**Kick-off memo: portable fan coil unit for heating and cooling**

Hire companies ask us for a free-standing unit that cools a hall or marquee with water from a hired chiller, and heats it with water from a boiler. Crews wheel it in, connect it and leave it running among the public.

**Needs**
- Cooling: 30 kW in room air at 30 °C and 60% humidity. The chiller gives 4.4 m³/h at 6 °C, and its flow must never stop, even when the room is cool enough.
- Air: at least 3,300 m³/h, leaving 1,300 mm or more above the floor, over seated guests. Crews aim it 30° up or down by hand, and it stays there.
- Water: 5 to 80 °C, 3 bar. Hoses have 1 1/4 inch cam and groove couplings to EN 14420-7; ours are female in, male out, near the floor.
- Condensate goes by 1/2 inch hose to a drain up to 1.5 m above the floor. A blocked drain must not flood the room.
- Size, apart from hoses and lead: at most 700 wide, 500 deep and 2,100 mm high, ready for transport.
- Dry mass: at most 90 kg. It travels on a sack truck; two people steady it and lift it over sills.
- Supply: 230 V, 50 Hz, earthed, on a 16 A IEC 60309 plug. Six units share one circuit, so at most 2.5 A each.
- Guarding: IP2X. No 12.5 mm ball may reach the fan or live parts.
- Settings: crews reach them with an ordinary screwdriver, the public not at all.
- Use: indoors or under canvas, on a level floor, in damp air.

We expect to build 300 a year. This is a mid-range product: cost matters, but so does surviving years of hire.

We are a ventilation equipment maker with machining, tube work, welding, sheet work, painting, plastics forming, wiring and a test bay. Our suppliers cast, mould, extrude, plate and cut rubber, and stock the usual fans, coils, fittings and controls.

The designer's answer:

## What 30 kW asks of the cabinet

- Water: 30 kW / (1.22 kg/s × 4.19) = 5.9 K rise, normal for a chiller.
- Condensate: if all 30 kW went into condensing, 30 / 2,450 × 3,600 = 44 l/h. The real figure is lower.
- Heat: with water at 80 °C, anything behind the coil sits in air nearly as hot.
- Lifting: 90 kg between two people is 441 N a hand.

## Where coil and fan go

I take a 350 mm axial fan rated at 3,700 m³/h (1.03 m³/s) and lay the cabinet out round it.

| Choice | Option | Result |
|---|---|---|
| Air path | **Upright coil, fan above it drawing air through** | Face 407 × 900 mm = 0.367 m², 2.8 m/s; outlet starts at 1,436 mm |
| | Coil lying flat | Even the whole 700 × 500 floor limit gives 0.35 m², before walls and headers |
| | Fan straight behind the coil | Outlet level with the coil, mostly below 1,300 mm |
| Structure | **Folded sides carry everything** | 80 kg |
| | Welded frame of 25 × 25 × 2 tube under the panels | 11.6 m × 1.44 kg/m adds 17 kg: 97 kg |
| Water control | **Three-port diverter** | Chiller flow goes on through a bypass |
| | Two-port valve | Stops the chiller's flow |

From the floor up come the water connections and pump, the drip tray at 330 mm, the coil from 402 to 1,302 mm, the sloping fan plate and the outlet. The lid's top is at 1,880 mm.

## Turning the air forward

Air leaves the fan's ring at 1.03 / 0.082 m² = 12.6 m/s. On a flat plate it would have to turn 90° to reach the outlet. I slope the plate 40°, which leaves 50° for a faceted deflector. The impeller runs with 4 mm tip clearance in a rolled collar.

The intake has 306 slots of 73 × 8 mm. Their 0.175 m² gives 5.9 m/s, and 8 mm stops the 12.5 mm ball.

The outlet has 17 blades, 18 mm wide at 20.6 mm pitch. They turn freely with 2.6 mm to spare and are braked by sponge at their ends. Level, they leave 20.6 − 5 = 15.6 mm between them, so the ball passes. A 12.5 mm gap needs a pitch of 17.5 mm, where 18 mm blades would jam upright. I keep the wide blades; a welded mesh of 8 mm squares behind them stops the ball. Its 1 mm wires leave 8² / 9² = 79% of the opening free, and air flow is to be tested with it.

The impeller lies an estimated 90 mm behind the blades' front lips. That is short of the 120 mm that ISO 13857 asks of machinery at such gaps; behind the mesh 30 mm is enough, and over 50 remain.

## Water that never stops

Without demand, or without power, the valve's spring sends the water straight back to the outlet. With demand, it passes through 18 parallel circuits of 7.3 mm bore at 1.6 m/s. Pipes of 22 mm have a bore of 20.2 mm and would run at 3.8 m/s. That is fast for copper and could wear a bend through, so I take 28 mm pipes, at 2.3 m/s, and headers of 35 × 1.2 mm to hold them. Hot water wears copper faster, so the boiler's flow is still to be checked.

A rail between the sides carries the valve and its fittings, so hoses do not pull directly on the copper. Unions let the couplers face the rear, or the inlet left and the outlet right.

## Keeping the condensate in

The tray reaches under the whole space behind the coil. Its floor falls about 3° to a gutter, and the drain is the only hole in the wet part. Pipes and cables pass through a ledge 18 mm higher.

The fan's suction would draw air up an open drain, so a duckbill valve closes it. It opens at 20 mm of water, and the 97 mm drain stub leaves 77 mm (755 Pa) to overcome suction. A pump for 150 l/h at 2 m lifts the water away. If its tank fills, a second float cuts the diverter valve's supply and cooling stops.

Foam 3 mm thick lines the back, and most of the sides up to 1,320 mm, against sweating.

## Controls and handles

The control box sits behind a flush door in the right side, with a quarter-turn latch for a cross-head screwdriver. A pocket below holds the lead.

The handles fold. Over them the unit is 626 mm wide; with both lifted it is 744 mm, too wide for the brief.

## Materials and processes at 300 a year

No press tools pay at this volume, so most pieces are cut and folded from 1 mm sheet.

| Pieces | Material | Process | What it asks of the shape |
|---|---|---|---|
| Base, sides, lid, fronts, rears, control box, door | Steel DC01, white powder coat | Laser, press brake | Open corners, holes clear of bends |
| Intake front | Same | Turret punch, press brake | One slot size, webs of 7 mm or more |
| Outlet frame | Same | Laser; mesh spot-welded on before coating | Flat rim round the opening |
| Fan plate, deflector, coil frame, rail, brackets | Galvanised DX51D | Laser, press brake | Straight bends, room for the rivet tool |
| Fan collar | Galvanised DX51D | Cut, rolled, MIG-brazed to the plate | Plain strip |
| Drip tray, ends, drain stub | Stainless 304 | Folded or sawn, TIG welded | Rivets outside the water |
| Grille bars, blades | Aluminium 6063-T6 | Extruded, sawn, drilled and coated; blades coated, then drilled | Constant section |
| Headers, pipes | Copper | Sawn, drilled or bent, brazed | Bend radius twice the pipe's diameter, straight ends |
| Rear seals and linings; side linings | Closed-cell foam | Steel-rule die; laser | Round corners |

**Bought:** the finned coil block, since fin tools and tube expanders do not pay for 300 blocks; fan, outlet mesh, valve, pump, fittings, handles, hinges, latch, labels and electrical parts. The fan is ordered for 80 °C air and the cables in a 90 °C grade.

## Order of assembly

1. Fit nuts, handle, label and lining to the left side; stand it against the base.
2. Braze headers and pipes to the coil. Add tray, valve group, coil frame and shelf.
3. Set this water side, the partition with the pump, and the fan with its deflector and outlet frame against the left side; rivet.
4. Fit handle, label, lead pocket, door and control box to the right side; rivet it on.
5. Wire, then close the control box.
6. Screw on fronts with the grille, rears and lid.

The body takes 99 blind rivets. The outer panels come off with 42 M5 screws.

## Check against the brief

| Target | Verdict |
|---|---|
| 30 kW cooling | Probably missed: estimated 26 to 29 kW, to be tested; the coil needs more rows. Two fit before the control box; whether they are enough at the air flow left is for its maker to work out |
| 3,300 m³/h | Not shown: fan rated 3,700; its curve to be set against slots, mesh and the deeper coil, then tested |
| Outlet 1,300 mm up | Met, 1,436 mm |
| Aim 30° each way and stay | Blades' range met; the air's own angle and holding friction to be tested |
| 3 bar, 5 to 80 °C | Wall of the 35 mm header, clear of its holes, at 0.3 × 32.6 / 2.4 = 4.1 MPa; drilled places and joints to be pressure tested, fan rating to be confirmed by its supplier, heat inside the control box to be tested |
| Chiller flow never stops | Met at both ends of the valve's travel, through the bypass or the coil. Missed halfway, where the shutter leaves each port a slit about 1.5 mm wide: the valve must open one port before it shuts the other; flow during changeover to be tested |
| Couplings | Met: 1 1/4 inch to EN 14420-7, female in, male out, 82 mm up |
| Drain 1.5 m up, no flood | Pump rated for 2 m, socket for 1/2 inch hose; float cut-off to be tested. It cannot sense a blocked drain stub: the tray needs a float too |
| 700 × 500 × 2,100 mm | 626 × 443 × 1,880 mm over handles, screw heads and gland: met without the feet, whose folded size is to be checked |
| 90 kg | 80 kg by estimate, without the feet, the lagging and two more coil rows. The rows add half of the 9.4 kg of fins and tubes, 4.7 kg, which leaves about 5 kg for the feet, the lagging and all other additions |
| Sack truck, two-person lift | At the 90 kg limit 441 N, on a handle rated 50 kg, or 491 N; the side panel, and the base on a truck, are to be tested |
| 2.5 A, earthed | 514 W is 2.23 A at unity power factor; to be tested. 16 A IEC 60309 plug and earth studs fitted; continuity through the coated joints to be tested, and the door, on polyamide hinges, has no bond of its own but needs none, as the earthed fascia stands between it and all live parts |
| IP2X | Fan met: 8 mm slots at the intake, 8 mm squares behind the outlet's blades. Live parts not shown: from the open back a ball gets in to the lower terminal strip by the 32 mm gap under the partition, which must be closed |
| Settings | Met: behind the door, opened with a cross-head screwdriver |
| Damp air, years of hire | Not shown: rust at cut edges and rivets, and knocks, to be tested |
| Mid-range cost | Not costed |

**Weak spots**
- At 2.8 m/s the coil may shed drops: a drop eliminator must be worked out. Headers, bends and their joints take 148 mm of the width at the left.
- There is no air filter: the buyer is to be asked whether crews will clean the fins.
- The valve, its fittings and the pipes below the tray are bare, and at 80 °C can burn a hand. With water at 6 °C they sweat on to the base, whose open corners let the drops out on the floor: they need closed-cell lagging.
- The sides are bare above 1,320 mm and may sweat there: their linings must go higher.
- About 1.1 l stays in the coil after draining, so it needs blowing out or glycol before frost.
- The handles lie below the centre of mass; a free lift needs a hand at the top. Each of the two lifters has one free, and a label above each handle tells them to use it there; at mid-height the right handle's 440 mm stiffener would run into the control box.
- Tipping is still to be tested, but a push of 80 × 9.81 × 0.215 / 1.88 = 90 N at the top is enough with the centre of mass at mid-depth, and forward probably less, as the coil sits in front: the base needs fold-out feet, their reach to be worked out.
- The panel screws have no thread lock and need a locking patch.

## A cabinet that topples, and a coil too thin

The model that follows has neither the fold-out feet, nor the extra coil rows, nor the lagging below the tray yet, nor the drop eliminator, the higher side linings, the screws' locking patches, the tray's float, the closed gap under the partition or a valve that stays open in mid-travel. The rows hold it up as a 30 kW unit; all the others hold up its release. With all of them in, the 80 kg must be added up again.

design.py (build123d, millimetres) builds the pieces and their assembly, and ends with product, the parts list, where each made piece names the folder of its shop programs. Its other words: bodies: what moves as one, the first standing still; joins: how the copies of a body hold; joints: a tree, each at 0 in the pose drawn; stops: copies that meet at the end of a range; cables: drawn only; order: each copy with the way it comes from, and how far; show: about six seconds of the product at work; in_place: wound, tied or threaded where it sits; yearly: how many are made in a year; spec: the ratings, loads, sizes and flows of such a product. Part 1 of 3:

FILE: design.py
"""Portable fan coil unit: estimated 26 to 29 kW cooling, 47 kW heating, fan rated 3,700 m3/h, 230 V."""
from math import cos, radians, sin, tan

from build123d import *


# Cabinet
W, D, H = 600, 430, 1880
T, R, FIT = 1, 1, 0.3  # sheet, inside bend radius, and play a side where a cover laps over
SIDE_X, INNER_X = W / 2 - T, W / 2 - 2 * T
SIDE_Y, SIDE_H, SIDE_LIP = (26, D - T), H - 3, 27
SIDE_R = 3  # inside radius of the sides' long bends
LIP_X = 285  # line of the fixings in the sides' lips
BASE_H, BASE_NOTCH = 32, (38, 24)
SEAMS, SEAM_GAP = (-0.5, 360, 1327, 1852), 1  # the lower front stands on the floor
FRONT_DEEP, FRONT_SCREW_Y = 47, 38
FRONT_LIPS = (15, 24.5, 15)  # the intake front's lips reach back to the coil frame
FRONT_SCREW_Z = ((28, 327), (391, 624, 843, 1062, 1295), (1359, 1589, 1819))
SLOT, SLOT_PITCH, SLOT_COUNT, BANK_PITCH, BANKS = (73, 8), (80, 15.4), (6, 17), 315, 3
REAR_Z, REAR_H, REAR_W, REAR_LIP, REAR_SCREW_PITCH = 345, 502, 2 * (INNER_X - SIDE_R), 14, 205
HOSE_WINDOW, RECESS_WINDOW = ((262, 392), (48, 128)), ((294, 391), (465, 588))
RECESS_Y, RECESS_Z, RECESS_DEEP = (293, 392), (385, 600), 53  # blind pocket behind the opening
REAR_INNER, FOAM_T, FOAM_GAP, SEAL_W = 2 * (SIDE_X - SIDE_LIP) - 1, 3, 2, 12  # closed-cell foam lines the cold side, and is squeezed in its seams
LINING_Y, LINING_Z, FOAM_R = (50, 420), (RECESS_Z[0], 1320), 2
HANDLE_Y, HANDLE_Z, BAIL, BAIL_D, BAIL_LIFT = 226, 636, (94, 62), 9, 6.6
HANDLE_HOLES = ((-37, 16), (37, 16), (-37, -18), (37, -18))
STIFFENER, STIFFENER_LIP = (90, 440), 16  # channel behind each handle
LABEL, LABEL_Z = (90, 50, 0.2), 720  # tells each lifter to keep the other hand at the top
RIVET_HOLE, SCREW_HOLE, NUT_HOLE, STANDOFF_HOLE, STUD_HOLE, GROMMET_HOLE, GLAND_HOLE = 3.4, 6, 6.4, 4.2, 5, 20, 20.2

# Outlet grille
GRILLE, GRILLE_Z = (462, 355), 1614  # clear opening
BORDER, BORDER_T, BEVEL, NECK, NECK_T = 33, 4, 8, 26, 2
GRILLE_SCREW_U, GRILLE_SCREW_X = 17, 205
BLADES, BLADE_PITCH, BLADE, BLADE_Y = 17, 20.6, (18, 5), 5
STRIP, SQUEEZE = (350, 14, 4), 1.3  # EPDM sponge that brakes the blades
MESH, MESH_WIRE, MESH_COUNT = 8, 1, (52, 40)  # squares behind the blades, too small for a 12.5 mm ball
PIN_D, PIN_L, PIN_IN, PIN_HOLE = 2.5, 16, 9.5, 2.9
BLADE_L = GRILLE[0] - 2 * (STRIP[2] - SQUEEZE)

# Fan and air guides
SLOPE, FAN_Y, FAN_Z = 40, 240, 1524
FAN_D, FAN_HUB, FAN_BLADES, FAN_PCD, TIP_GAP, COLLAR_H = 350, 136, 7, 422, 4, 43
COLLAR_ARC, PLATE_Y, PLATE_LIP = 359.9, (52, 412), 18
FRAME_Y, FRAME_W, FRAME_Z = SIDE_Y[0] + T, REAR_W, (356, 1340, 1875)
SHELF_Y, SHELF_LIP = (FRAME_Y + T, 188), 17
PLATE_TOP = FAN_Z + (PLATE_Y[1] - FAN_Y) * tan(radians(SLOPE))
DEFLECTOR = ((427, PLATE_TOP + 0.4), (408, PLATE_TOP + 0.4), (340, 1722), (250, 1765), (150, 1791), (28.5, 1800), (28.5, 1822))

# Coil: 18 circuits of 8 tubes in 4 staggered rows
COIL_X, COIL_Y, COIL_Z, CASING_D, CASING_LIP, DAM = -150, 80, 402, 104, 18, 8
FINS, FIN_PITCH, FIN_T, FIN_WAVE = 194, 2.1, 0.12, 1.2
CIRCUITS, ROWS, PER_ROW, TUBE_PITCH = 18, 4, 2, 25
TUBE_D, TUBE_WALL = 7.94, 0.3  # 5/16 inch
COIL_L, PACK_H, ROW_PITCH = FINS * FIN_PITCH, PER_ROW * TUBE_PITCH, TUBE_PITCH * cos(radians(30))
COIL_H = CIRCUITS * PACK_H
HEADER_HOLE, PIPE_HOLE = 8, 28.22
TUBES = [((row - 1.5) * ROW_PITCH, TUBE_PITCH * (k + 0.75 - row % 2 / 2))  # one circuit, from its outlet back to its inlet
         for row in range(ROWS) for k in range(PER_ROW)[::(-1) ** row]]
HEADER_X, HEADER_D, HEADER_WALL, PLUG_D, PLUG_T = -215, 35, 1.2, 32.4, 4
HAIRPIN_X, BEND_X, HEADER_IN = COIL_X + COIL_L + 6, COIL_X - 18, 13
FLOW_HEADER_Z, RETURN_HEADER_Z, FLOW_Z, RETURN_Z, CROSS_Z = (388, 1268), (405, 1305), 424, 1285, 725
FLOW_Y, RETURN_Y = COIL_Y + TUBES[-1][0], COIL_Y + TUBES[0][0]

# Water side
PIPE_D, PIPE_WALL, PIPE_R, PIPE_Y, PIPE_IN = 28, 0.9, 56, 330, 7
G12, G1, G114 = (20.96, 1.814), (33.25, 2.309), (41.91, 2.309)  # ISO 228 pipe threads
ARM, VALVE_ARM, UNION_L, ELBOW_ARM, BUSH_HEX, THREAD_L, BORE = 38, 51, 36, 22, 7, 14, 26
PUSH_FIT_L, PUSH_FIT_IN, TEE_ARM, TEE_IN = 52, 32, 36, 18
VALVE_X, VALVE_Z = HEADER_X + ARM + UNION_L + VALVE_ARM, 194
RETURN_X = 2 * VALVE_X - HEADER_X
COUPLER_Z, TAIL_Z = VALVE_Z - 2 * ARM - UNION_L, VALVE_Z + ARM + PUSH_FIT_L - PUSH_FIT_IN
RAIL_Z, RAIL_H, RAIL_LIP, VALVE_PLATE_Y, VALVE_HOLES = 241, 60, 35, 38, (102, 30)
TRAY_Z, TRAY_H, TRAY_Y = 348, 33, (FRAME_Y + T, SIDE_Y[1] - FOAM_GAP)  # pipes and cables pass through a dry ledge at TRAY_Z
WELL_Z, GUTTER_Y, LEDGE_Y, STEP = 330, 120, 290, 10  # the floor falls 3 degrees from the ledge's step to the gutter under the coil
END_W, END_LEG, END_Z, END_RIVET_Y, END_RIVET_Z = 23, 24, WELL_Z - 3, 173, (363, 373)
TRAY_X = INNER_X - END_W
PARTITION_Y, PARTITION_Z = 148, (BASE_H + 1, END_Z - 1)
PUMP_X, PUMP_Y, PUMP_Z, TANK, PUMP_EARS = -90, 90, 140, (280, 110, 60), 304
DRAIN_X, DRAIN_D, DRAIN_L, OUTLET, SOCKET_Z, HOSE_D = -190, 22, 97, (-114, 60), 300, 12.7

# Controls
DOOR_Y, DOOR_Z, DOOR_GAP, LATCH_Y, PULL_AT = (216.5, 355), (1176, 1402), 1, 344, (328, 1204)
LATCH_HEAD, PULL_RIM, PULL_BORE = 13, 30, 21
LATCH_D, LATCH_L, LATCH_SHAFT, PULL_HOLE, PULL_DEEP = 10, 4.5, 7, 25, 7
CAM, CAM_SQUARE, CAM_ROOT = (13, 8, 1.5), 4.8, -LATCH_L - 0.05
HINGE, HINGE_T, KNUCKLE, HINGE_HOLES, HINGE_Y, HINGE_Z = 40, 4, 9, 24, 216, (1212, 1366)
BOX_Y, BOX_Z, BOX_DEEP, BOX_WINDOW = (192, 374), (1078, 1417), 110, ((218, 352), (1183, 1395))
FASCIA_DEEP, FASCIA_LAP = 26, (7, 2)  # the latch's cam turns in behind the window's edge
THERMOSTAT_CUT, ROCKER_CUT, POLE_PITCH, STANDOFF_L = (71, 29), (22, 28.5), 11.5, 8
MAIN_POLES, LOWER_POLES = ("L", "N", 1, 2, 3, 4, 5, 6, "E"), (7, 8, 9, 10, 11, 12)

X, Y, Z = Vector(1, 0, 0), Vector(0, 1, 0), Vector(0, 0, 1)
UP, DOWN = (Align.CENTER, Align.CENTER, Align.MIN), (Align.CENTER, Align.CENTER, Align.MAX)
FLIP = Rot(180, 0, 0)


def mid(span):
    return (span[0] + span[1]) / 2


def length(span):
    return span[1] - span[0]


def at(x, y, z, way):
    """A place whose own z points along way; on an upright face its own y points up."""
    return Plane((x, y, z), x_dir=X if abs(way.Z) > 0.5 else Z.cross(way), z_dir=way).location


def on_side(side, y, z, out=0):
    return at(side * (SIDE_X + out), y, z, side * X)


def grid(place, dx, dy, nx=2, ny=2):
    return [place * p for p in GridLocations(dx, dy, nx, ny).local_locations]


# Places of the pieces
AT_BASE = Pos(0, mid(SIDE_Y), 0)
AT_SIDE = {s: at(s * SIDE_X, mid(SIDE_Y), SIDE_H / 2, -s * X) for s in (-1, 1)}
AT_LID = at(0, D / 2, H, -Z)
AT_FRONT = [at(0, 0, mid(SEAMS[k:]), Y) for k in range(3)]
AT_REAR = [at(0, D, REAR_Z + (k + 0.5) * REAR_H, -Y) for k in range(3)]
AT_SEAL = [Pos(0, D - REAR_LIP / 2 - T, REAR_Z + k * REAR_H - FOAM_GAP / 2) for k in (1, 2)]
AT_LINING = {s: at(s * INNER_X, mid(LINING_Y), mid(LINING_Z), -s * X) for s in (-1, 1)}
AT_COIL_FRAME, AT_OUTLET_FRAME = (at(0, FRAME_Y, mid(FRAME_Z[k:]), Y) for k in (0, 1))
AT_SHELF = at(0, mid(SHELF_Y), FRAME_Z[1], -Z)
AT_FAN, FAN_LEAD = Pos(0, FAN_Y, FAN_Z) * Rot(SLOPE, 0, 0), at(30, 0, -125, -Z)
AT_PLATE = AT_FAN * Pos(0, (mid(PLATE_Y) - FAN_Y) / cos(radians(SLOPE))) * FLIP
AT_DEFLECTOR = Pos(0, *DEFLECTOR[0])
AT_TRAY = Pos(0, 0, WELL_Z)
AT_TRAY_END = [Pos(s * (TRAY_X + END_W / 2), mid(TRAY_Y), TRAY_Z + TRAY_H) * Rot(0, 0, s * 90) for s in (-1, 1)]
AT_PARTITION = at(0, PARTITION_Y, mid(PARTITION_Z), Y)
AT_PUMP, PUMP_LEAD = Pos(PUMP_X, PUMP_Y, PUMP_Z), at(140, 20, 90, X)
AT_RAIL = at(0, D - 2 * T, RAIL_Z, -Y)
AT_VALVE = Pos(VALVE_X, PIPE_Y, VALVE_Z)
AT_VALVE_BRACKET = at(VALVE_X, PIPE_Y + VALVE_PLATE_Y, RAIL_Z, Y)
AT_VENT_TEE = Pos(HEADER_X, PIPE_Y, RETURN_Z)
AT_END_PLATE = {s: at(COIL_X + (s > 0) * COIL_L, COIL_Y, COIL_Z + COIL_H / 2, s * X) for s in (-1, 1)}
AT_COVER = [at(COIL_X + COIL_L / 2, COIL_Y, COIL_Z + (s > 0) * COIL_H, s * Z) for s in (-1, 1)]
AT_FINS = Pos(COIL_X + COIL_L / 2, COIL_Y, COIL_Z + COIL_H / 2)
AT_RECESS = on_side(1, mid(RECESS_Y), mid(RECESS_Z), -T - RECESS_DEEP)
AT_BOX = at(INNER_X, mid(BOX_Y), mid(BOX_Z), -X)
AT_BOX_COVER = on_side(1, mid(BOX_Y) - FIT, mid(BOX_Z) + FIT, -3 * T - BOX_DEEP)
AT_FASCIA = on_side(1, *map(mid, BOX_WINDOW), -2 * T - FASCIA_DEEP)
AT_DOOR = on_side(1, mid(DOOR_Y), mid(DOOR_Z), -T)
AT_LATCH, AT_PULL = on_side(1, LATCH_Y, mid(DOOR_Z)), on_side(1, *PULL_AT)
AT_HINGE = [on_side(1, HINGE_Y, z) for z in HINGE_Z]
AT_HANDLE = {s: on_side(s, HANDLE_Y, HANDLE_Z) for s in (-1, 1)}
AT_STIFFENER = {s: at(s * INNER_X, HANDLE_Y, HANDLE_Z, -s * X) for s in (-1, 1)}
AT_GRILLE = at(0, 0, GRILLE_Z, -Y)
AT_BLADE = [Pos(0, BLADE_Y, GRILLE_Z + (k - (BLADES - 1) / 2) * BLADE_PITCH) for k in range(BLADES)]
AT_THERMOSTAT, AT_FUSE, AT_LAMP, AT_MODE, AT_SWITCH, AT_PURGE, AT_SPEED = (
    AT_FASCIA * Pos(x, y, T) for x, y in ((0, 69), (-30, 27), (30, 27), (-30, -11), (30, -11), (-30, -67), (30, -67)))
AT_MAIN_STRIP = at(INNER_X - STANDOFF_L, mid(BOX_Y), 1135, -X)
AT_LOWER_STRIP = at(180, PARTITION_Y + T - STANDOFF_L, 250, -Y)
AT_EARTH = [at(INNER_X, 350, 1112, -X), at(235, PARTITION_Y + T, 190, -Y)]
AT_DRAIN = Pos(DRAIN_X, PUMP_Y, WELL_Z + T - DRAIN_L)
AT_SOCKET = at(OUTLET[0], PARTITION_Y + T, SOCKET_Z, Y)
AT_PLUG = at(190, 500, 26, -X)
PIPE_GLANDS = [at(x, PIPE_Y, TRAY_Z, -Z) for x in (HEADER_X, RETURN_X)]
BOX_GLANDS = [at(245, y, BOX_Z[0], -Z) for y in (345, 305, 265)]  # mains, fan, link
LEDGE_GLANDS = [at(x, 320, TRAY_Z, -Z) for x in (205, 165)]  # mains, link
GROMMETS = {"box": at(245, 225, BOX_Z[0], -Z), "frame": at(-255, FRAME_Y, 1130, -Y),
            "link": at(250, PARTITION_Y, 305, -Y), "bond": at(120, PARTITION_Y, 300, -Y)}
VALVE_GLAND, MAINS_GLAND = at(120, PARTITION_Y + T, 170, Y), at(200, D - 3 * T, RAIL_Z, -Y)
CABLE_GLANDS = [*BOX_GLANDS, *LEDGE_GLANDS, VALVE_GLAND, MAINS_GLAND]


# Fixings: each place lies on the outer sheet and points out of it
def side_rivets(s):
    """Base, partition, tray, shelf and fan plate to one side, and the inner frames and the rail to its lips."""
    web = [(y, z) for y in (55, 175, 295, 415) for z in (9, 24)] + [(158, 82), (158, 294), (176, 1330)]
    web += [(mid(TRAY_Y) + y, z) for y in (0, END_RIVET_Y) for z in END_RIVET_Z]
    web += [(y, FAN_Z + (y - FAN_Y) * tan(radians(SLOPE)) - 11) for y in (134, 338)]
    return ([on_side(s, y, z) for y, z in web] + [at(s * LIP_X, SIDE_Y[0], z, -Y) for z in (420, 715, 1010, 1305, 1400, 1850)]
            + [at(s * LIP_X, SIDE_Y[1], RAIL_Z + z, Y) for z in (-15, 15)])


SIDE_RIVETS = {s: side_rivets(s) for s in (-1, 1)}
BOX_RIVETS = [on_side(1, y, z) for y, z in ((205, 1095), (363, 1095), (363, 1253), (363, 1395))]
RECESS_RIVETS = [on_side(1, y, z) for y in (285, 400) for z in (417, 569)]
CLIP_RIVETS = [on_side(1, y, z) for y, z in ((345, 929), (316, 729), (291, 259), (257, 971), (178, 971))]
PROBE_RIVET = at(-178, FRAME_Y - T, 1117, -Y)
CASING_RIVETS = [p for s in (-1, 1) for p in grid(AT_END_PLATE[s] * Pos(0, 0, T), 60, COIL_H + CASING_LIP + 2)]
COIL_RIVETS = grid(at(COIL_X + COIL_L / 2, FRAME_Y, COIL_Z + COIL_H / 2, -Y), COIL_L + CASING_LIP + 2, 280, 2, 4)
SHELF_RIVETS, LIP_RIVETS = (grid(at(0, FRAME_Y, z, -Y), 220, 0, 3, 1) for z in (1330, 1813))
PLATE_RIVETS = grid(Pos(0, 420, DEFLECTOR[0][1] + T / 2), 220, 0, 3, 1)
PUMP_RIVETS = grid(at(PUMP_X, PARTITION_Y + T, PUMP_Z - 24, Y), 140, 24, 3, 2)
RAIL_RIVETS = grid(at(VALVE_X, D - 2 * T, RAIL_Z, Y), 143, 30)
RIVETS = [*SIDE_RIVETS[-1], *SIDE_RIVETS[1], *BOX_RIVETS, *RECESS_RIVETS, *CLIP_RIVETS, PROBE_RIVET, *CASING_RIVETS, *COIL_RIVETS,
          *SHELF_RIVETS, *LIP_RIVETS, *PLATE_RIVETS, *PUMP_RIVETS, *RAIL_RIVETS]

FRONT_SCREWS = [[on_side(s, FRONT_SCREW_Y, z, T + FIT) for s in (-1, 1) for z in heights] for heights in FRONT_SCREW_Z]
LID_SCREWS = [on_side(s, y, H - 15, T + FIT) for s in (-1, 1) for y in (57, 409)]
REAR_SCREWS = [p for place in AT_REAR for p in grid(place * FLIP, 2 * LIP_X, REAR_SCREW_PITCH, 2, 3)]
HANDLE_SCREWS = {s: [AT_HANDLE[s] * Pos(x, y, 2) for x, y in HANDLE_HOLES] for s in (-1, 1)}
GRILLE_SCREWS = (grid(AT_GRILLE * Pos(0, 0, BORDER_T), 2 * GRILLE_SCREW_X, GRILLE[1] + 2 * GRILLE_SCREW_U)
                 + grid(AT_GRILLE * Pos(0, 0, BORDER_T), GRILLE[0] + 2 * GRILLE_SCREW_U, 0, 2, 1))
FAN_SCREWS = [AT_FAN * Rot(0, 0, 45 + 90 * k) * Pos(FAN_PCD / 2, 0, -T - 3) * FLIP for k in range(4)]
PUMP_SCREWS = grid(AT_PUMP * Pos(0, 0, 3), PUMP_EARS, 0, 2, 1)
COVER_X = INNER_X - BOX_DEEP + 10
COVER_SCREWS = [at(COVER_X, BOX_Y[1] + T, z, Y) for z in (1120, 1375)] + [at(COVER_X, y, BOX_Z[0] - T, -Z) for y in (215, 325)]
VALVE_SCREWS = grid(AT_VALVE_BRACKET * Pos(0, 0, T), *VALVE_HOLES)
PANEL_SCREWS = [*FRONT_SCREWS[0], *FRONT_SCREWS[1], *FRONT_SCREWS[2], *LID_SCREWS, *REAR_SCREWS]
SCREWS = {"Short screw": PANEL_SCREWS + COVER_SCREWS, "Screw": [*HANDLE_SCREWS[-1], *HANDLE_SCREWS[1], *GRILLE_SCREWS, *VALVE_SCREWS],
          "Long screw": FAN_SCREWS + PUMP_SCREWS}
HINGE_SCREWS = [[p for place in AT_HINGE for p in grid(place * Pos(s * HINGE_HOLES / 2, 0, HINGE_T), 0, HINGE_HOLES, 1, 2)] for s in (-1, 1)]
STRIP_SCREWS = [grid(place, (len(poles) - 2) * POLE_PITCH, 0, 2, 1) for place, poles in ((AT_MAIN_STRIP, MAIN_POLES), (AT_LOWER_STRIP, LOWER_POLES))]


def behind(screws, clamped):
    """Places of the nuts behind the sheet to which these screws clamp so much."""
    return [p * Pos(0, 0, -clamped - T) * FLIP for p in screws]


SIDE_NUTS = behind(sum(FRONT_SCREWS, LID_SCREWS), T + FIT) + behind(REAR_SCREWS, T)
NUTS_IN = {f"{name} side-1": [p for p in SIDE_NUTS if p.position.X * s > 0] for name, s in (("Left", -1), ("Right", 1))}
NUTS_IN |= {"Handle stiffener-1": behind(HANDLE_SCREWS[-1], 2 + T), "Handle stiffener-2": behind(HANDLE_SCREWS[1], 2 + T),
            "Upper front-1": behind(GRILLE_SCREWS, BORDER_T), "Control box-1": behind(COVER_SCREWS, T)}
LOCK_NUTS = behind(SCREWS["Long screw"], 3)
NUTS = [p for places in NUTS_IN.values() for p in places]


# Sheet metal features
def bent(path, width, radius=R):
    """Sheet bent along a centre line in y and z, and centred on x = 0."""
    with BuildPart() as sheet:
        with BuildLine(Plane.YZ) as line:
            FilletPolyline(*path, radius=radius + T / 2)
        with BuildSketch(Plane(line.line @ 0, x_dir=X, z_dir=line.line % 0)):
            Rectangle(width, T)
        sweep(path=line.line)
    return sheet.part


def wall(high, lip=0, angle=90):
    """Centre line of a flange that rises at a pan's edge, with a lip turned outward."""
    path = [(-5, T / 2), (-T / 2, T / 2)]
    if lip:
        return path + [(-T / 2, high - T / 2), (lip, high - T / 2)]
    return path + [(-T / 2 + (high - T / 2) * cos(radians(angle)), T / 2 + (high - T / 2) * sin(radians(angle)))]

def pan(w, h, sides=None, ends=None, far_end=None, radius=R):
    """A sheet of w x h outside, on z = 0, with flanges at its sides (x) and ends (y) and open corners."""
    flat_w, flat_h = w - 2 * (radius + T) * bool(sides), h - 2 * (radius + T) * bool(ends)
    with BuildPart() as sheet:
        Box(flat_w, flat_h, T, align=UP)
        for path, turn, reach, width in ((sides, 90, w, flat_h), (sides, -90, w, flat_h), (ends, 180, h, flat_w), (far_end or ends, 0, h, flat_w)):
            if path:
                add(Rot(0, 0, turn) * Pos(0, reach / 2) * bent(path, width, radius))
    return sheet.part


def holes(place, d, spots):
    """Pierces the piece being built, which stands at place, wherever these fixings pass through it."""
    add([place.inverse() * spot * Solid.make_cylinder(d / 2, 10, Plane.XY.offset(-7)) for spot in spots], mode=Mode.SUBTRACT)


def window(place, spot, w, h, radius=1):
    add(place.inverse() * spot * cutter(w, h, radius), mode=Mode.SUBTRACT)


def cutter(w, h, radius):
    with BuildPart(mode=Mode.PRIVATE) as tool:
        with BuildSketch():
            RectangleRounded(w, h, radius)
        extrude(amount=5, both=True)
    return tool.part


def side_window(place, s, spans, more=0, radius=1):
    window(place, on_side(s, *map(mid, spans)), length(spans[0]) + 2 * more, length(spans[1]) + 2 * more, radius)


# Cabinet
def make_base():
    with BuildPart() as base:
        add(pan(2 * INNER_X, length(SIDE_Y) - 2 * T, wall(BASE_H), wall(BASE_H), radius=SIDE_R - T))  # its open corners clear the sides' bends
        holes(AT_BASE, RIVET_HOLE, SIDE_RIVETS[-1] + SIDE_RIVETS[1])
        for s in (-1, 1):  # room for the lower front's nuts
            window(AT_BASE, on_side(s, FRAME_Y, BASE_H), *BASE_NOTCH)
    return base.part

def make_side(s):
    place = AT_SIDE[s]
    with BuildPart() as side:
        add(pan(length(SIDE_Y), SIDE_H, wall(SIDE_LIP), radius=SIDE_R))
        holes(place, RIVET_HOLE, SIDE_RIVETS[s])
        holes(place, NUT_HOLE, PANEL_SCREWS)
        holes(place, SCREW_HOLE, HANDLE_SCREWS[s])
        side_window(place, s, HOSE_WINDOW, radius=4)
        if s > 0:
            side_window(place, s, RECESS_WINDOW)
            side_window(place, s, (DOOR_Y, DOOR_Z), DOOR_GAP)
            holes(place, RIVET_HOLE, BOX_RIVETS + RECESS_RIVETS + CLIP_RIVETS)
            holes(place, 4.5, HINGE_SCREWS[0])
    return side.part


def make_right_side():
    return make_side(1)


def make_left_side():  # with the same handle and hose opening
    return make_side(-1)


def make_handle_stiffener():
    with BuildPart() as stiffener:
        add(pan(*STIFFENER, wall(STIFFENER_LIP)))
        holes(AT_STIFFENER[1], NUT_HOLE, HANDLE_SCREWS[1])
    return stiffener.part


def make_lid():
    rim = wall(H - SEAMS[-1])
    with BuildPart() as lid:
        add(pan(W + 2 * FIT, D, rim, rim))
        holes(AT_LID, SCREW_HOLE, LID_SCREWS)
    return lid.part


def make_front(k):
    with BuildPart() as front:
        add(pan(W + 2 * FIT, length(SEAMS[k:]) - SEAM_GAP, wall(FRONT_DEEP), wall(FRONT_LIPS[k])))
        holes(AT_FRONT[k], SCREW_HOLE, FRONT_SCREWS[k])
    return front.part


def make_lower_front():
    return make_front(0)


def make_intake_front():
    with BuildPart() as front:
        add(make_front(1))
        with BuildSketch():
            with GridLocations(0, BANK_PITCH, 1, BANKS), GridLocations(*SLOT_PITCH, *SLOT_COUNT):
                SlotOverall(*SLOT)
        extrude(amount=T, mode=Mode.SUBTRACT)
    return front.part


def make_upper_front():
    with BuildPart() as front:
        add(make_front(2))
        window(AT_FRONT[2], AT_GRILLE, GRILLE[0] + 10, GRILLE[1] + 6)
        holes(AT_FRONT[2], NUT_HOLE, GRILLE_SCREWS)
    return front.part


def make_rear_panel():  # its flanges go in between the sides' lips
    with BuildPart() as panel:
        add(pan(REAR_INNER, REAR_H - FOAM_GAP, ends=wall(REAR_LIP)))
        with BuildSketch():
            RectangleRounded(REAR_W, REAR_H - FOAM_GAP - 2 * (R + T), 5)
        extrude(amount=T)
        holes(AT_REAR[0], SCREW_HOLE, REAR_SCREWS)
    return panel.part


def foam(w, h):
    with BuildPart() as pad:
        with BuildSketch():
            RectangleRounded(w, h, FOAM_R)
        extrude(amount=FOAM_T)
    return pad.part


def make_rear_seal():
    return foam(REAR_INNER, SEAL_W)


def make_rear_lining():  # it also seals on the tray's rear wall and the deflector's edge
    return foam(REAR_INNER, REAR_H - FOAM_GAP - 2 * (R + T) - 2)


def make_lining(s):
    with BuildPart() as lining:
        add(foam(length(LINING_Y), length(LINING_Z)))
        window(AT_LINING[s], AT_STIFFENER[s], STIFFENER[0] + 4, STIFFENER[1] + 4)
        if s > 0:
            side_window(AT_LINING[s], s, ((HANDLE_Y, D), RECESS_Z), 2)
            side_window(AT_LINING[s], s, ((BOX_Y[0], D), BOX_Z), 2)
            holes(AT_LINING[s], 48, CLIP_RIVETS)
    return lining.part


def make_left_lining():
    return make_lining(-1)


def make_right_lining():
    return make_lining(1)


def make_recess_box():
    with BuildPart() as box:
        add(pan(length(RECESS_Y), length(RECESS_Z), wall(RECESS_DEEP, lip=16), wall(RECESS_DEEP)))
        holes(AT_RECESS, RIVET_HOLE, RECESS_RIVETS)
    return box.part


# Air guides
def make_coil_frame():
    with BuildPart() as frame:
        add(pan(FRAME_W, length(FRAME_Z)))
        window(AT_COIL_FRAME, at(COIL_X + COIL_L / 2, FRAME_Y, COIL_Z + COIL_H / 2, Y), COIL_L, COIL_H - 2 * DAM)  # its sill keeps the condensate in
        holes(AT_COIL_FRAME, RIVET_HOLE, [*SIDE_RIVETS[-1], *SIDE_RIVETS[1], *COIL_RIVETS, *SHELF_RIVETS, PROBE_RIVET])
        holes(AT_COIL_FRAME, GROMMET_HOLE, [GROMMETS["frame"]])
    return frame.part


def make_outlet_frame():
    with BuildPart() as frame:
        add(pan(FRAME_W, length(FRAME_Z[1:]) - SEAM_GAP))
        window(AT_OUTLET_FRAME, at(0, FRAME_Y, GRILLE_Z, Y), *GRILLE)
        holes(AT_OUTLET_FRAME, RIVET_HOLE, SIDE_RIVETS[-1] + SIDE_RIVETS[1] + LIP_RIVETS)
    return frame.part


def make_shelf():  # closes the gap between coil and fan plate
    with BuildPart() as shelf:
        add(pan(2 * INNER_X, length(SHELF_Y), wall(SHELF_LIP), wall(SHELF_LIP)))
        holes(AT_SHELF, RIVET_HOLE, SIDE_RIVETS[-1] + SIDE_RIVETS[1] + SHELF_RIVETS)
    return shelf.part


def make_fan_plate():
    apron = FAN_Z + (PLATE_Y[0] - FAN_Y) * tan(radians(SLOPE)) - FRAME_Z[1]  # reaches down to the shelf
    with BuildPart() as plate:
        add(pan(2 * INNER_X, length(PLATE_Y) / cos(radians(SLOPE)), wall(PLATE_LIP), wall(16, angle=SLOPE), wall(apron, angle=90 - SLOPE)))
        holes(AT_PLATE, FAN_D + 2 * (TIP_GAP + T) + 0.2, [AT_FAN])
        holes(AT_PLATE, RIVET_HOLE, SIDE_RIVETS[-1] + SIDE_RIVETS[1] + PLATE_RIVETS)
        holes(AT_PLATE, SCREW_HOLE, FAN_SCREWS)
    return plate.part


def make_fan_collar():
    with BuildPart() as collar:
        with BuildSketch(Plane.XZ):
            with Locations((FAN_D / 2 + TIP_GAP, 0)):
                Rectangle(T, COLLAR_H, align=Align.MIN)
        revolve(axis=Axis.Z, revolution_arc=COLLAR_ARC)
    return collar.part


def make_deflector():
    y0, z0 = DEFLECTOR[0]
    with BuildPart() as deflector:
        add(bent([(y - y0, z - z0) for y, z in DEFLECTOR], 2 * INNER_X - 2))
        holes(AT_DEFLECTOR, RIVET_HOLE, PLATE_RIVETS + LIP_RIVETS)
    return deflector.part


# Grille
BAR_SECTION = [(0, -NECK), (NECK_T, -NECK), (NECK_T, 0), (BORDER, 0), (BORDER, 1.5), (BORDER - BEVEL, BORDER_T), (0, BORDER_T)]
BLADE_SECTION = [(-BLADE[0] / 2, -0.7), (-2, -BLADE[1] / 2), (2, -BLADE[1] / 2), (BLADE[0] / 2, -0.7)]
BLADE_SECTION += [(-y, -z) for y, z in BLADE_SECTION]


def make_grille_bar(clear, screws):
    """A mitred bar along x; the opening's edge lies on y = 0 and the panel on z = 0."""
    with BuildPart() as bar:
        with BuildSketch(Plane.YZ):
            Polygon(*BAR_SECTION, align=None)
        extrude(amount=clear / 2 + BORDER, both=True)
        for s in (-1, 1):
            split(bisect_by=Plane((s * clear / 2, 0, 0), z_dir=(-s, 1, 0)))
        with Locations(*[(x, GRILLE_SCREW_U) for x in screws]):
            Hole(SCREW_HOLE / 2)
    return bar.part


def make_grille_rail():
    return make_grille_bar(GRILLE[0], (-GRILLE_SCREW_X, GRILLE_SCREW_X))


def make_grille_stile():
    with BuildPart() as stile:
        add(make_grille_bar(GRILLE[1], (0,)))
        with Locations(at(0, 0, -BLADE_Y, Y)), GridLocations(BLADE_PITCH, 0, BLADES, 1):
            Hole(PIN_HOLE / 2)
    return stile.part


def make_friction_strip():
    with BuildPart() as strip:
        with BuildSketch():
            RectangleRounded(*STRIP[:2], 1)
            with GridLocations(BLADE_PITCH, 0, BLADES, 1):
                Circle(PIN_HOLE / 2, mode=Mode.SUBTRACT)
        extrude(amount=STRIP[2])
    return strip.part


def make_blade():
    with BuildPart() as blade:
        with BuildSketch(Plane.YZ):
            Polygon(*BLADE_SECTION, align=None)
        extrude(amount=BLADE_L / 2, both=True)
        with Locations(*[at(s * BLADE_L / 2, 0, 0, s * X) for s in (-1, 1)]):
            Hole(PIN_D / 2, PIN_IN + 1)
    return blade.part


# Coil and pipes
def make_fins():  # corrugated, and of the coil's whole height
    wave = [(FIN_WAVE * (0.5 - k % 2), (k - ROWS) * ROW_PITCH / 2) for k in range(2 * ROWS + 1)]
    with BuildPart() as fin:
        with BuildSketch():
            Polygon(*[(x + s * FIN_T / 2, y) for s in (1, -1) for x, y in wave[::s]], align=None)
        extrude(amount=COIL_H / 2, both=True)
        with GridLocations(0, ROW_PITCH, 1, ROWS):
            Box(FIN_PITCH, TUBE_D + 2 * FIN_T, COIL_H - 4, mode=Mode.SUBTRACT)
        with Locations(at(0, TUBES[3][0], TUBES[3][1] - COIL_H / 2, X)):  # the collar on the lowest tube, which spaces the fins
            Box(TUBE_D + 2, TUBE_D + 2, FIN_PITCH)
            Cylinder(TUBE_D / 2, FIN_PITCH, mode=Mode.SUBTRACT)
    first, *rest = (place * fin.part for place in grid(Pos(), FIN_PITCH, 0, FINS, 1))
    return first.fuse(*rest, glue=True)


def pipe(path, d, wall_t, radius):
    with BuildPart() as tube:
        with BuildLine() as line:
            FilletPolyline(*path, radius=radius)
        with BuildSketch(Plane(line.line @ 0, z_dir=line.line % 0)):
            Circle(d / 2)
            Circle(d / 2 - wall_t, mode=Mode.SUBTRACT)
        sweep(path=line.line)
    return tube.part


def straight_tube(d, wall_t, long):
    with BuildPart() as tube:
        Cylinder(d / 2, long, align=UP)
        Hole(d / 2 - wall_t)
    return tube.part


def make_circuit():  # eight tubes and their bends, from header to header
    turns = [Vector((HAIRPIN_X, BEND_X)[k % 2], *TUBES[k]) for k in range(len(TUBES) - 1)]
    with BuildPart() as circuit:
        with BuildLine() as line:
            start = Vector(HEADER_X + HEADER_IN, *TUBES[0])
            for k, turn in enumerate(turns):
                Line(start, turn)
                start = TangentArc(turn, (turn.X, *TUBES[k + 1]), tangent=X * (-1) ** k) @ 1
            Line(start, (HEADER_X + HEADER_IN, *TUBES[-1]))
        with BuildSketch(Plane(line.line @ 0, z_dir=line.line % 0)):
            Circle(TUBE_D / 2)
            Circle(TUBE_D / 2 - TUBE_WALL, mode=Mode.SUBTRACT)
        sweep(path=line.line)
    return circuit.part


def make_end_plate(s):
    with BuildPart() as plate:
        add(pan(CASING_D, COIL_H + 2 * CASING_LIP, wall(CASING_LIP)))
        with GridLocations(0, PACK_H, 1, CIRCUITS), Locations(*[(s * y, z - PACK_H / 2) for y, z in TUBES]):
            Hole(TUBE_D / 2)
        holes(AT_END_PLATE[s], RIVET_HOLE, CASING_RIVETS + COIL_RIVETS)
    return plate.part


def make_coil_cover():
    with BuildPart() as cover:
        add(pan(COIL_L, CASING_D, wall(CASING_LIP), wall(CASING_LIP)))
        holes(AT_COVER[0], RIVET_HOLE, CASING_RIVETS)
        with GridLocations(70, 0, 6, 1):
            Hole(4)  # drains
    return cover.part


def header_holes(span, tube, pipe_z):
    """Height, direction and size of each hole in a header."""
    return [(COIL_Z + k * PACK_H + TUBES[tube][1] - span[0], X, HEADER_HOLE) for k in range(CIRCUITS)] + [(pipe_z - span[0], Y, PIPE_HOLE)]


FLOW_HOLES, RETURN_HOLES = header_holes(FLOW_HEADER_Z, -1, FLOW_Z), header_holes(RETURN_HEADER_Z, 0, RETURN_Z)
FLOW_PATH = [(0, 0, 0), (0, PIPE_Y - FLOW_Y - PIPE_IN, 0), (0, PIPE_Y - FLOW_Y - PIPE_IN, TAIL_Z - FLOW_Z)]
RETURN_PATH = [(x - HEADER_X, 0, z - RETURN_Z) for x, z in
               ((HEADER_X, RETURN_Z - TEE_ARM + TEE_IN), (HEADER_X, CROSS_Z), (RETURN_X, CROSS_Z), (RETURN_X, TAIL_Z))]
STUB_L = PIPE_Y - TEE_ARM + TEE_IN - RETURN_Y - PIPE_IN


def make_header(span, drilled):
    with BuildPart() as header:
        add(straight_tube(HEADER_D, HEADER_WALL, length(span)))
        for z, way, d in drilled:
            with Locations(at(0, 0, z, way)):
                Cylinder(d / 2, HEADER_D, align=UP, mode=Mode.SUBTRACT)
    return header.part


def make_flow_header():
    return make_header(FLOW_HEADER_Z, FLOW_HOLES)


def make_return_header():
    return make_header(RETURN_HEADER_Z, RETURN_HOLES)


def make_header_plug():
    with BuildPart() as plug:
        Cylinder(PLUG_D / 2, PLUG_T, align=UP)
    return plug.part


def make_flow_pipe():
    return pipe(FLOW_PATH, PIPE_D, PIPE_WALL, PIPE_R)


def make_return_pipe():
    return pipe(RETURN_PATH, PIPE_D, PIPE_WALL, PIPE_R)


def make_return_stub():
    return straight_tube(PIPE_D, PIPE_WALL, STUB_L)


# Wet compartment
def make_drip_tray():  # the drain is the only hole below the ledge
    front, rear, ledge, rim = TRAY_Y[0] + T / 2, TRAY_Y[1] - T / 2, TRAY_Z - WELL_Z + T / 2, TRAY_Z + TRAY_H - WELL_Z
    with BuildPart() as tray:
        add(bent([(front, rim), (front, T / 2), (GUTTER_Y, T / 2), (LEDGE_Y - STEP, ledge - STEP), (LEDGE_Y, ledge), (rear, ledge), (rear, rim)], 2 * TRAY_X))
        holes(AT_TRAY, 40.2, PIPE_GLANDS)
        holes(AT_TRAY, GLAND_HOLE, LEDGE_GLANDS)
        holes(AT_TRAY, DRAIN_D + 0.2, [Pos(DRAIN_X, PUMP_Y, WELL_Z)])
    return tray.part


def make_tray_end():  # the long leg closes the tray; the rivets sit in the short one, outside the water
    leg, rim = (END_W - T) / 2, TRAY_Z + TRAY_H
    with BuildPart() as end:
        add(bent([(leg, END_Z - rim), (leg, -T / 2), (-leg, -T / 2), (-leg, -END_LEG)], length(TRAY_Y)))
        with Locations((0, -END_W / 2)), GridLocations(length(TRAY_Y), 0, 2, 1):  # room for the side's bends
            Box(2 * SIDE_R, 2 * (R + T), 2 * END_LEG, mode=Mode.SUBTRACT)
        holes(Pos(0, 0, rim), RIVET_HOLE, [p for z in END_RIVET_Z for p in grid(at(0, -END_W / 2, z, -Y), END_RIVET_Y, 0, 3, 1)])
    return end.part


def make_drain_stub():
    return straight_tube(DRAIN_D, T, DRAIN_L)

def make_partition():
    with BuildPart() as partition:
        add(pan(2 * INNER_X, length(PARTITION_Z), wall(20), wall(14)))
        holes(AT_PARTITION, RIVET_HOLE, SIDE_RIVETS[-1] + SIDE_RIVETS[1] + PUMP_RIVETS)
        holes(AT_PARTITION, GROMMET_HOLE, [GROMMETS["link"], GROMMETS["bond"]])
        holes(AT_PARTITION, GLAND_HOLE, [VALVE_GLAND])
        holes(AT_PARTITION, 22.2, [AT_SOCKET])
        holes(AT_PARTITION, STUD_HOLE, AT_EARTH[1:])
        holes(AT_PARTITION, STANDOFF_HOLE, [p * Pos(0, 0, -STANDOFF_L) for p in STRIP_SCREWS[1]])
    return partition.part

def make_pump_bracket():
    with BuildPart() as bracket:
        add(pan(PUMP_EARS + 36, 2 * (PARTITION_Y - PUMP_Y), wall(20), wall(45), wall(20)))
        holes(AT_PUMP * FLIP, RIVET_HOLE, PUMP_RIVETS)
        holes(AT_PUMP * FLIP, SCREW_HOLE, PUMP_SCREWS)
        window(AT_PUMP * FLIP, AT_PUMP, TANK[0] - 40, TANK[1] - 40, 5)
    return bracket.part


def make_valve_rail():
    with BuildPart() as rail:
        add(pan(FRAME_W, RAIL_H, ends=wall(RAIL_LIP)))
        holes(AT_RAIL, RIVET_HOLE, SIDE_RIVETS[-1] + SIDE_RIVETS[1] + RAIL_RIVETS)
        holes(AT_RAIL, GLAND_HOLE, [MAINS_GLAND])
        holes(AT_RAIL, 12, grid(AT_RAIL * Pos(VALVE_X, 0), *VALVE_HOLES))  # a driver reaches the valve's screws through these
    return rail.part


def make_valve_bracket():
    with BuildPart() as bracket:
        add(pan(130, RAIL_H - 10, wall(D - 3 * T - PIPE_Y - VALVE_PLATE_Y, lip=14)))
        holes(AT_VALVE_BRACKET, SCREW_HOLE, VALVE_SCREWS)
        holes(AT_VALVE_BRACKET, RIVET_HOLE, RAIL_RIVETS)
    return bracket.part


# Control box
def make_control_box():
    with BuildPart() as box:
        add(pan(length(BOX_Y), length(BOX_Z), wall(BOX_DEEP), wall(BOX_DEEP)))
        side_window(AT_BOX, 1, BOX_WINDOW)
        holes(AT_BOX, RIVET_HOLE, BOX_RIVETS)
        holes(AT_BOX, NUT_HOLE, COVER_SCREWS)
        holes(AT_BOX, 4.5, HINGE_SCREWS[0])
        holes(AT_BOX, GLAND_HOLE, BOX_GLANDS)
        holes(AT_BOX, GROMMET_HOLE, [GROMMETS["box"]])
        holes(AT_BOX, STANDOFF_HOLE, [p * Pos(0, 0, -STANDOFF_L) for p in STRIP_SCREWS[0]])
        holes(AT_BOX, STUD_HOLE, AT_EARTH[:1])
    return box.part


def make_box_cover():
    with BuildPart() as cover:
        add(pan(length(BOX_Y) + 2 * (T + FIT), length(BOX_Z) + 2 * (T + FIT), wall(20), wall(20)))
        holes(AT_BOX_COVER, SCREW_HOLE, COVER_SCREWS)
    return cover.part


def make_fascia():
    with BuildPart() as fascia:
        add(pan(*[length(span) + 2 * lap for span, lap in zip(BOX_WINDOW, FASCIA_LAP)], wall(FASCIA_DEEP), wall(FASCIA_DEEP, lip=14)))
        for place, cut in ((AT_THERMOSTAT, THERMOSTAT_CUT), (AT_MODE, ROCKER_CUT), (AT_SWITCH, ROCKER_CUT)):
            window(AT_FASCIA, place, *cut, radius=0.3)
        for place, d in ((AT_FUSE, 12.2), (AT_LAMP, 10.2), (AT_PURGE, 22.2), (AT_SPEED, 7.3), (AT_SPEED * Pos(7.8, 0), 3)):
            holes(AT_FASCIA, d, [place])
    return fascia.part


def make_door():
    with BuildPart() as door:
        with BuildSketch():
            RectangleRounded(length(DOOR_Y), length(DOOR_Z), 1)
        extrude(amount=T)
        holes(AT_DOOR, 4.5, HINGE_SCREWS[1])
        holes(AT_DOOR, LATCH_D + 0.4, [AT_LATCH])
        holes(AT_DOOR, PULL_HOLE + 0.2, [AT_PULL])
    return door.part


# Bought parts
def turned(*profile, hexagons=()):
    """A part round z from its outline of (diameter, z), with hexagons of (across flats, z from, z to, bore)."""
    with BuildPart() as part:
        if profile:
            with BuildSketch(Plane.XZ):
                Polygon(*[(d / 2, z) for d, z in profile], align=None)
            revolve(axis=Axis.Z)
        for flats, z0, z1, bore in hexagons:
            with BuildSketch(Plane.XY.offset(z0)):
                RegularPolygon(flats / 2, 6, major_radius=False)
                Circle(bore / 2, mode=Mode.SUBTRACT)
            extrude(amount=z1 - z0)
    return part.part


def make_nut(flats, high, d):
    return turned(hexagons=[(flats, 0, high, d)])


def make_lock_nut(flats, hexagon, high, d):
    return turned((d, 1), (flats - 0.5, 1), (flats - 0.5, high - 0.5), (flats - 1.5, high), (d, high), hexagons=[(flats, 0, hexagon, d)])


def make_rivet():
    return turned((0, 1), (2, 1.3), (4.6, 1), (6.7, 0.45), (6.7, 0), (3.2, 0), (3.2, -2 * T), (4.6, -2 * T - 0.3), (4.6, -2 * T - 2), (3, -2 * T - 4.2), (0, -2 * T - 4.2))


def make_pan_screw(d, long, head, high):
    with BuildPart() as screw:
        Cylinder(head / 2, high, align=UP)
        fillet(screw.edges().sort_by(Axis.Z)[-1], 0.55 * high)
        Cylinder(d / 2, long, align=DOWN)
        with Locations((0, 0, high)), PolarLocations(0, 2, angular_range=180):
            Box(d, d / 5, high, mode=Mode.SUBTRACT)  # cross recess
    return screw.part


def make_hinge_screw():
    with BuildPart() as screw:
        add(turned((0, 0), (8.96, 0), (4, -2.48), (4, -12), (0, -12)))
        with BuildSketch():
            RegularPolygon(1.25, 6, major_radius=False)
        extrude(amount=-1.8, mode=Mode.SUBTRACT)
    return screw.part


def make_gland(d, flats, high, thread_l, bore):
    return turned((bore, -thread_l), (d, -thread_l), (d, 0), (0.95 * flats, 0), (0.95 * flats, 0.75 * high), (0.7 * flats, high), (bore, high),
                  hexagons=[(flats, 1, 0.24 * high, d), (flats, 0.3 * high, 0.64 * high, d)])


def make_grommet():
    return turned((14, 2), (23.5, 2), (25, 1), (25, 0), (GROMMET_HOLE, 0), (GROMMET_HOLE, -T), (23, -T), (23, -T - 1), (21, -T - 2), (14, -T - 2))


def make_clip(d):
    """The foot lies on z = 0 round the rivet; the loop's axis runs along y at x = 13."""
    with BuildPart() as clip:
        with Locations((3.5, 0)):
            Box(19, 12, T, align=UP)
        with Locations(at(13, 0, d / 2 + T, Y)):
            Cylinder(d / 2 + T - 0.1, 12)
            Hole(d / 2 - 0.04)
        Hole(RIVET_HOLE / 2)
    return clip.part


def make_front_seal():  # sheds water from the coil frame into the tray
    with BuildPart() as seal:
        with BuildSketch(Plane.YZ):
            Polygon((0, 0), (T, 0), (T, -4), (3, -4), (3, 0), (0, 2.9), align=None)
        extrude(amount=TRAY_X, both=True)
    return seal.part


def make_drain_valve():  # lets condensate out, and no air in against the fan's suction
    with BuildPart() as valve:
        add(turned((DRAIN_D, 18), (26, 18), (26, -30), (0, -30), (0, -4), (DRAIN_D - 2, 0), (DRAIN_D, 0)))
        for s in (-1, 1):
            split(bisect_by=Plane((s, 0, -30), z_dir=(-2 * s, 0, 1)))
    return valve.part


def make_outlet_mesh():  # drawn flat; its outer wires lie on the outlet frame
    pitch = MESH + MESH_WIRE
    with BuildPart() as mesh:
        with BuildSketch():
            Rectangle(*[count * pitch + MESH_WIRE for count in MESH_COUNT])
            with GridLocations(pitch, pitch, *MESH_COUNT):
                Rectangle(MESH, MESH, mode=Mode.SUBTRACT)
        extrude(amount=MESH_WIRE)
    return mesh.part


def make_lifting_label():
    with BuildPart() as label:
        Box(*LABEL, align=UP)
    return label.part


def make_handle_plate():
    with BuildPart() as plate:
        with BuildSketch():
            with Locations((0, -1)):
                RectangleRounded(98, 52, 4)
        extrude(amount=2)
        Box(BAIL[0] - 18, 15, 14, align=UP)  # hood over the bail
        fillet(plate.faces().sort_by(Axis.Z)[-1].edges().sort_by(Axis.Y)[0], 4)
        with Locations((0, BAIL_D / 2 + 1.55)):  # the bail stops under this ledge
            Box(BAIL[0] + 4, 2.9, 14, align=UP)
        with Locations(at(0, 0, BAIL_LIFT, X)):
            Hole(BAIL_D / 2 + 0.05)
        with Locations(*HANDLE_HOLES):
            Hole(SCREW_HOLE / 2)
    return plate.part


def make_bail():
    with BuildPart() as bail:
        with BuildLine() as ring:
            FilletPolyline(*[(x * BAIL[0] / 2, -y * BAIL[1]) for x, y in ((-1, 0), (1, 0), (1, 1), (-1, 1))], radius=8, close=True)
        with BuildSketch(Plane(ring.line @ 0, z_dir=ring.line % 0)):
            Circle(BAIL_D / 2)
        sweep(path=ring.line)
    return bail.part


def make_hinge_leaf(s):
    """The fixed leaf (s = -1) has the outer knuckles and the pin, the door's leaf the middle knuckle."""
    with BuildPart() as leaf:
        with Locations((s * (HINGE + KNUCKLE + 0.4) / 4, 0)):
            Box((HINGE - KNUCKLE - 0.4) / 2, HINGE, HINGE_T, align=UP)
        for y, long in [(0, 15.8)] if s > 0 else [(-14, 12), (14, 12)]:
            with Locations((s * 3, y)):
                Box(6, long, HINGE_T, align=UP)
            with Locations(at(0, y, KNUCKLE / 2, Y)):
                Cylinder(KNUCKLE / 2 - 0.1, long)
        with Locations(at(0, 0, KNUCKLE / 2, Y)):
            Cylinder(2 + 0.05 * (s > 0), HINGE, mode=Mode.SUBTRACT if s > 0 else Mode.ADD)
        with Locations((s * HINGE_HOLES / 2, 0, HINGE_T)), GridLocations(0, HINGE_HOLES, 1, 2):
            CounterSinkHole(2.25, 4.48, counter_sink_angle=90)
    return leaf.part


def make_latch_housing():
    bore = LATCH_SHAFT + 0.1
    return turned((bore, -LATCH_L), (LATCH_D, -LATCH_L), (LATCH_D, 0), (LATCH_HEAD, 0), (LATCH_HEAD, 1.5), (LATCH_HEAD - 2, 2.5), (9.1, 2.5), (9.1, 1), (bore, 1))


def make_latch_stud():
    with BuildPart() as stud:
        add(turned((0, 4), (6, 4), (9, 2.5), (9, 1.05), (LATCH_SHAFT, 1.05), (LATCH_SHAFT, CAM_ROOT), (0, CAM_ROOT)))
        with Locations((0, 0, 4)), PolarLocations(0, 2, angular_range=180):
            Box(5, 1, 4, mode=Mode.SUBTRACT)  # cross recess
        with Locations((0, 0, CAM_ROOT)):
            Box(CAM_SQUARE, CAM_SQUARE, CAM[2] - 0.2, align=DOWN)
        with Locations(at(0, 0, CAM_ROOT - CAM[2], -Z)):
            Hole(1.5, 6)
    return stud.part


def make_latch_cam():
    """Cranked, and drawn shut: it points along x and bears behind the control box's face."""
    (reach, wide, thick), tip = CAM, -2 * T - 0.05
    with BuildPart() as cam:
        with BuildSketch(Plane.XZ):
            Polygon((-wide / 2, CAM_ROOT), (7, CAM_ROOT), (9, tip), (reach, tip), (reach, tip - thick), (9.7, tip - thick), (7.7, CAM_ROOT - thick),
                    (-wide / 2, CAM_ROOT - thick), align=None)
        extrude(amount=wide / 2, both=True)
        chamfer(cam.faces().sort_by(Axis.Z)[-1].edges().filter_by(Axis.X), 0.8)  # lead-in
        Cylinder(reach, 20, mode=Mode.INTERSECT)
        Box(CAM_SQUARE + 0.1, CAM_SQUARE + 0.1, 20, mode=Mode.SUBTRACT)
    return cam.part


def make_finger_pull():  # a closed cup with a rounded rim; its barb snaps in behind the door
    with BuildPart() as pull:
        add(turned((0, -PULL_DEEP), (PULL_HOLE - 1.5, -PULL_DEEP), (PULL_HOLE + 1, -T - 0.2), (PULL_HOLE, -T), (PULL_HOLE, 0), (PULL_RIM, 0), (PULL_RIM, 2.5),
                   (PULL_BORE, 2.5), (PULL_BORE, 1 - PULL_DEEP), (0, 1 - PULL_DEEP)))
        fillet(pull.edges().group_by(Axis.Z)[-1], 1.5)
    return pull.part


def make_fan_motor():
    with BuildPart() as motor:
        add(turned((0, 0), (20, 0), (20, -38), (116, -38), (116, -105), (100, -115), (0, -115)))
        with Locations(FAN_LEAD):
            Cylinder(8, 10, align=DOWN)  # cord grip
        for radius, z in ((188, -18), (188, -40), (172, -60), (150, -62), (128, -62), (106, -62), (84, -62)):  # guard
            with BuildSketch(Plane.XZ), Locations((radius, z)):
                RegularPolygon(1.6, 6)  # round wire
            revolve(axis=Axis.Z)
        with BuildSketch(Plane.XZ) as arm:
            Polygon((55, -66), (175, -66), (193, -42), (193, -T - 3), (FAN_PCD / 2 + 9, -T - 3), (FAN_PCD / 2 + 9, -T), (185, -T), (185, -40), (170, -57), (55, -57), align=None)
        strut = extrude(arm.sketch, amount=7, both=True, mode=Mode.PRIVATE)
        with PolarLocations(0, 4, 45):
            add(strut)
        with PolarLocations(FAN_PCD / 2, 4, 45):
            Hole(SCREW_HOLE / 2)
    return motor.part


def make_impeller():
    with BuildPart() as vane:
        with BuildSketch(Plane.XY.rotated((-28, 0, 0))):
            with BuildLine():
                ThreePointArc((52, 26), (115, 38), (166, 74))  # sickle edge
                Polyline((166, 74), (185, 0), (172, -58))
                ThreePointArc((172, -58), (110, -50), (52, -28))
                Line((52, -28), (52, 26))
            make_face()
        extrude(amount=1.5, both=True)
        Cylinder(FAN_D / 2, 100, mode=Mode.INTERSECT)
    with BuildPart() as impeller:
        add(turned((20.2, -36), (FAN_HUB, -36), (FAN_HUB, 28), (FAN_HUB - 12, 34), (112, 34), (108, 28), (98, 28), (90, 38), (30, 38), (28, 41), (0, 41), (0, 0.1), (20.2, 0.1)))
        with Locations((0, 0, 6)), PolarLocations(0, FAN_BLADES, 38):
            add(vane.part)
    return impeller.part


# Ports of the pipe fittings: direction, reach from the middle, thread, depth of the socket (negative: a spigot)
ELBOW = [(Z, ARM, G1, THREAD_L), (X, ARM, G1, THREAD_L)]
TEE = [(Z, ARM, G1, THREAD_L), (-Z, ARM, G1, THREAD_L), (-X, ARM, G1, THREAD_L)]
STREET_ELBOW = [(Z, ARM, G1, THREAD_L), (Y, ELBOW_ARM, G1, -THREAD_L)]
VALVE = [(-X, VALVE_ARM, G1, THREAD_L), (X, VALVE_ARM, G1, THREAD_L), (-Z, ARM, G1, THREAD_L)]  # A, B, AB
VENT_TEE = [(Z, TEE_ARM, G12, THREAD_L), (-Z, TEE_ARM, (PIPE_D + 0.1, 0), TEE_IN), (-Y, TEE_ARM, (PIPE_D + 0.1, 0), TEE_IN)]
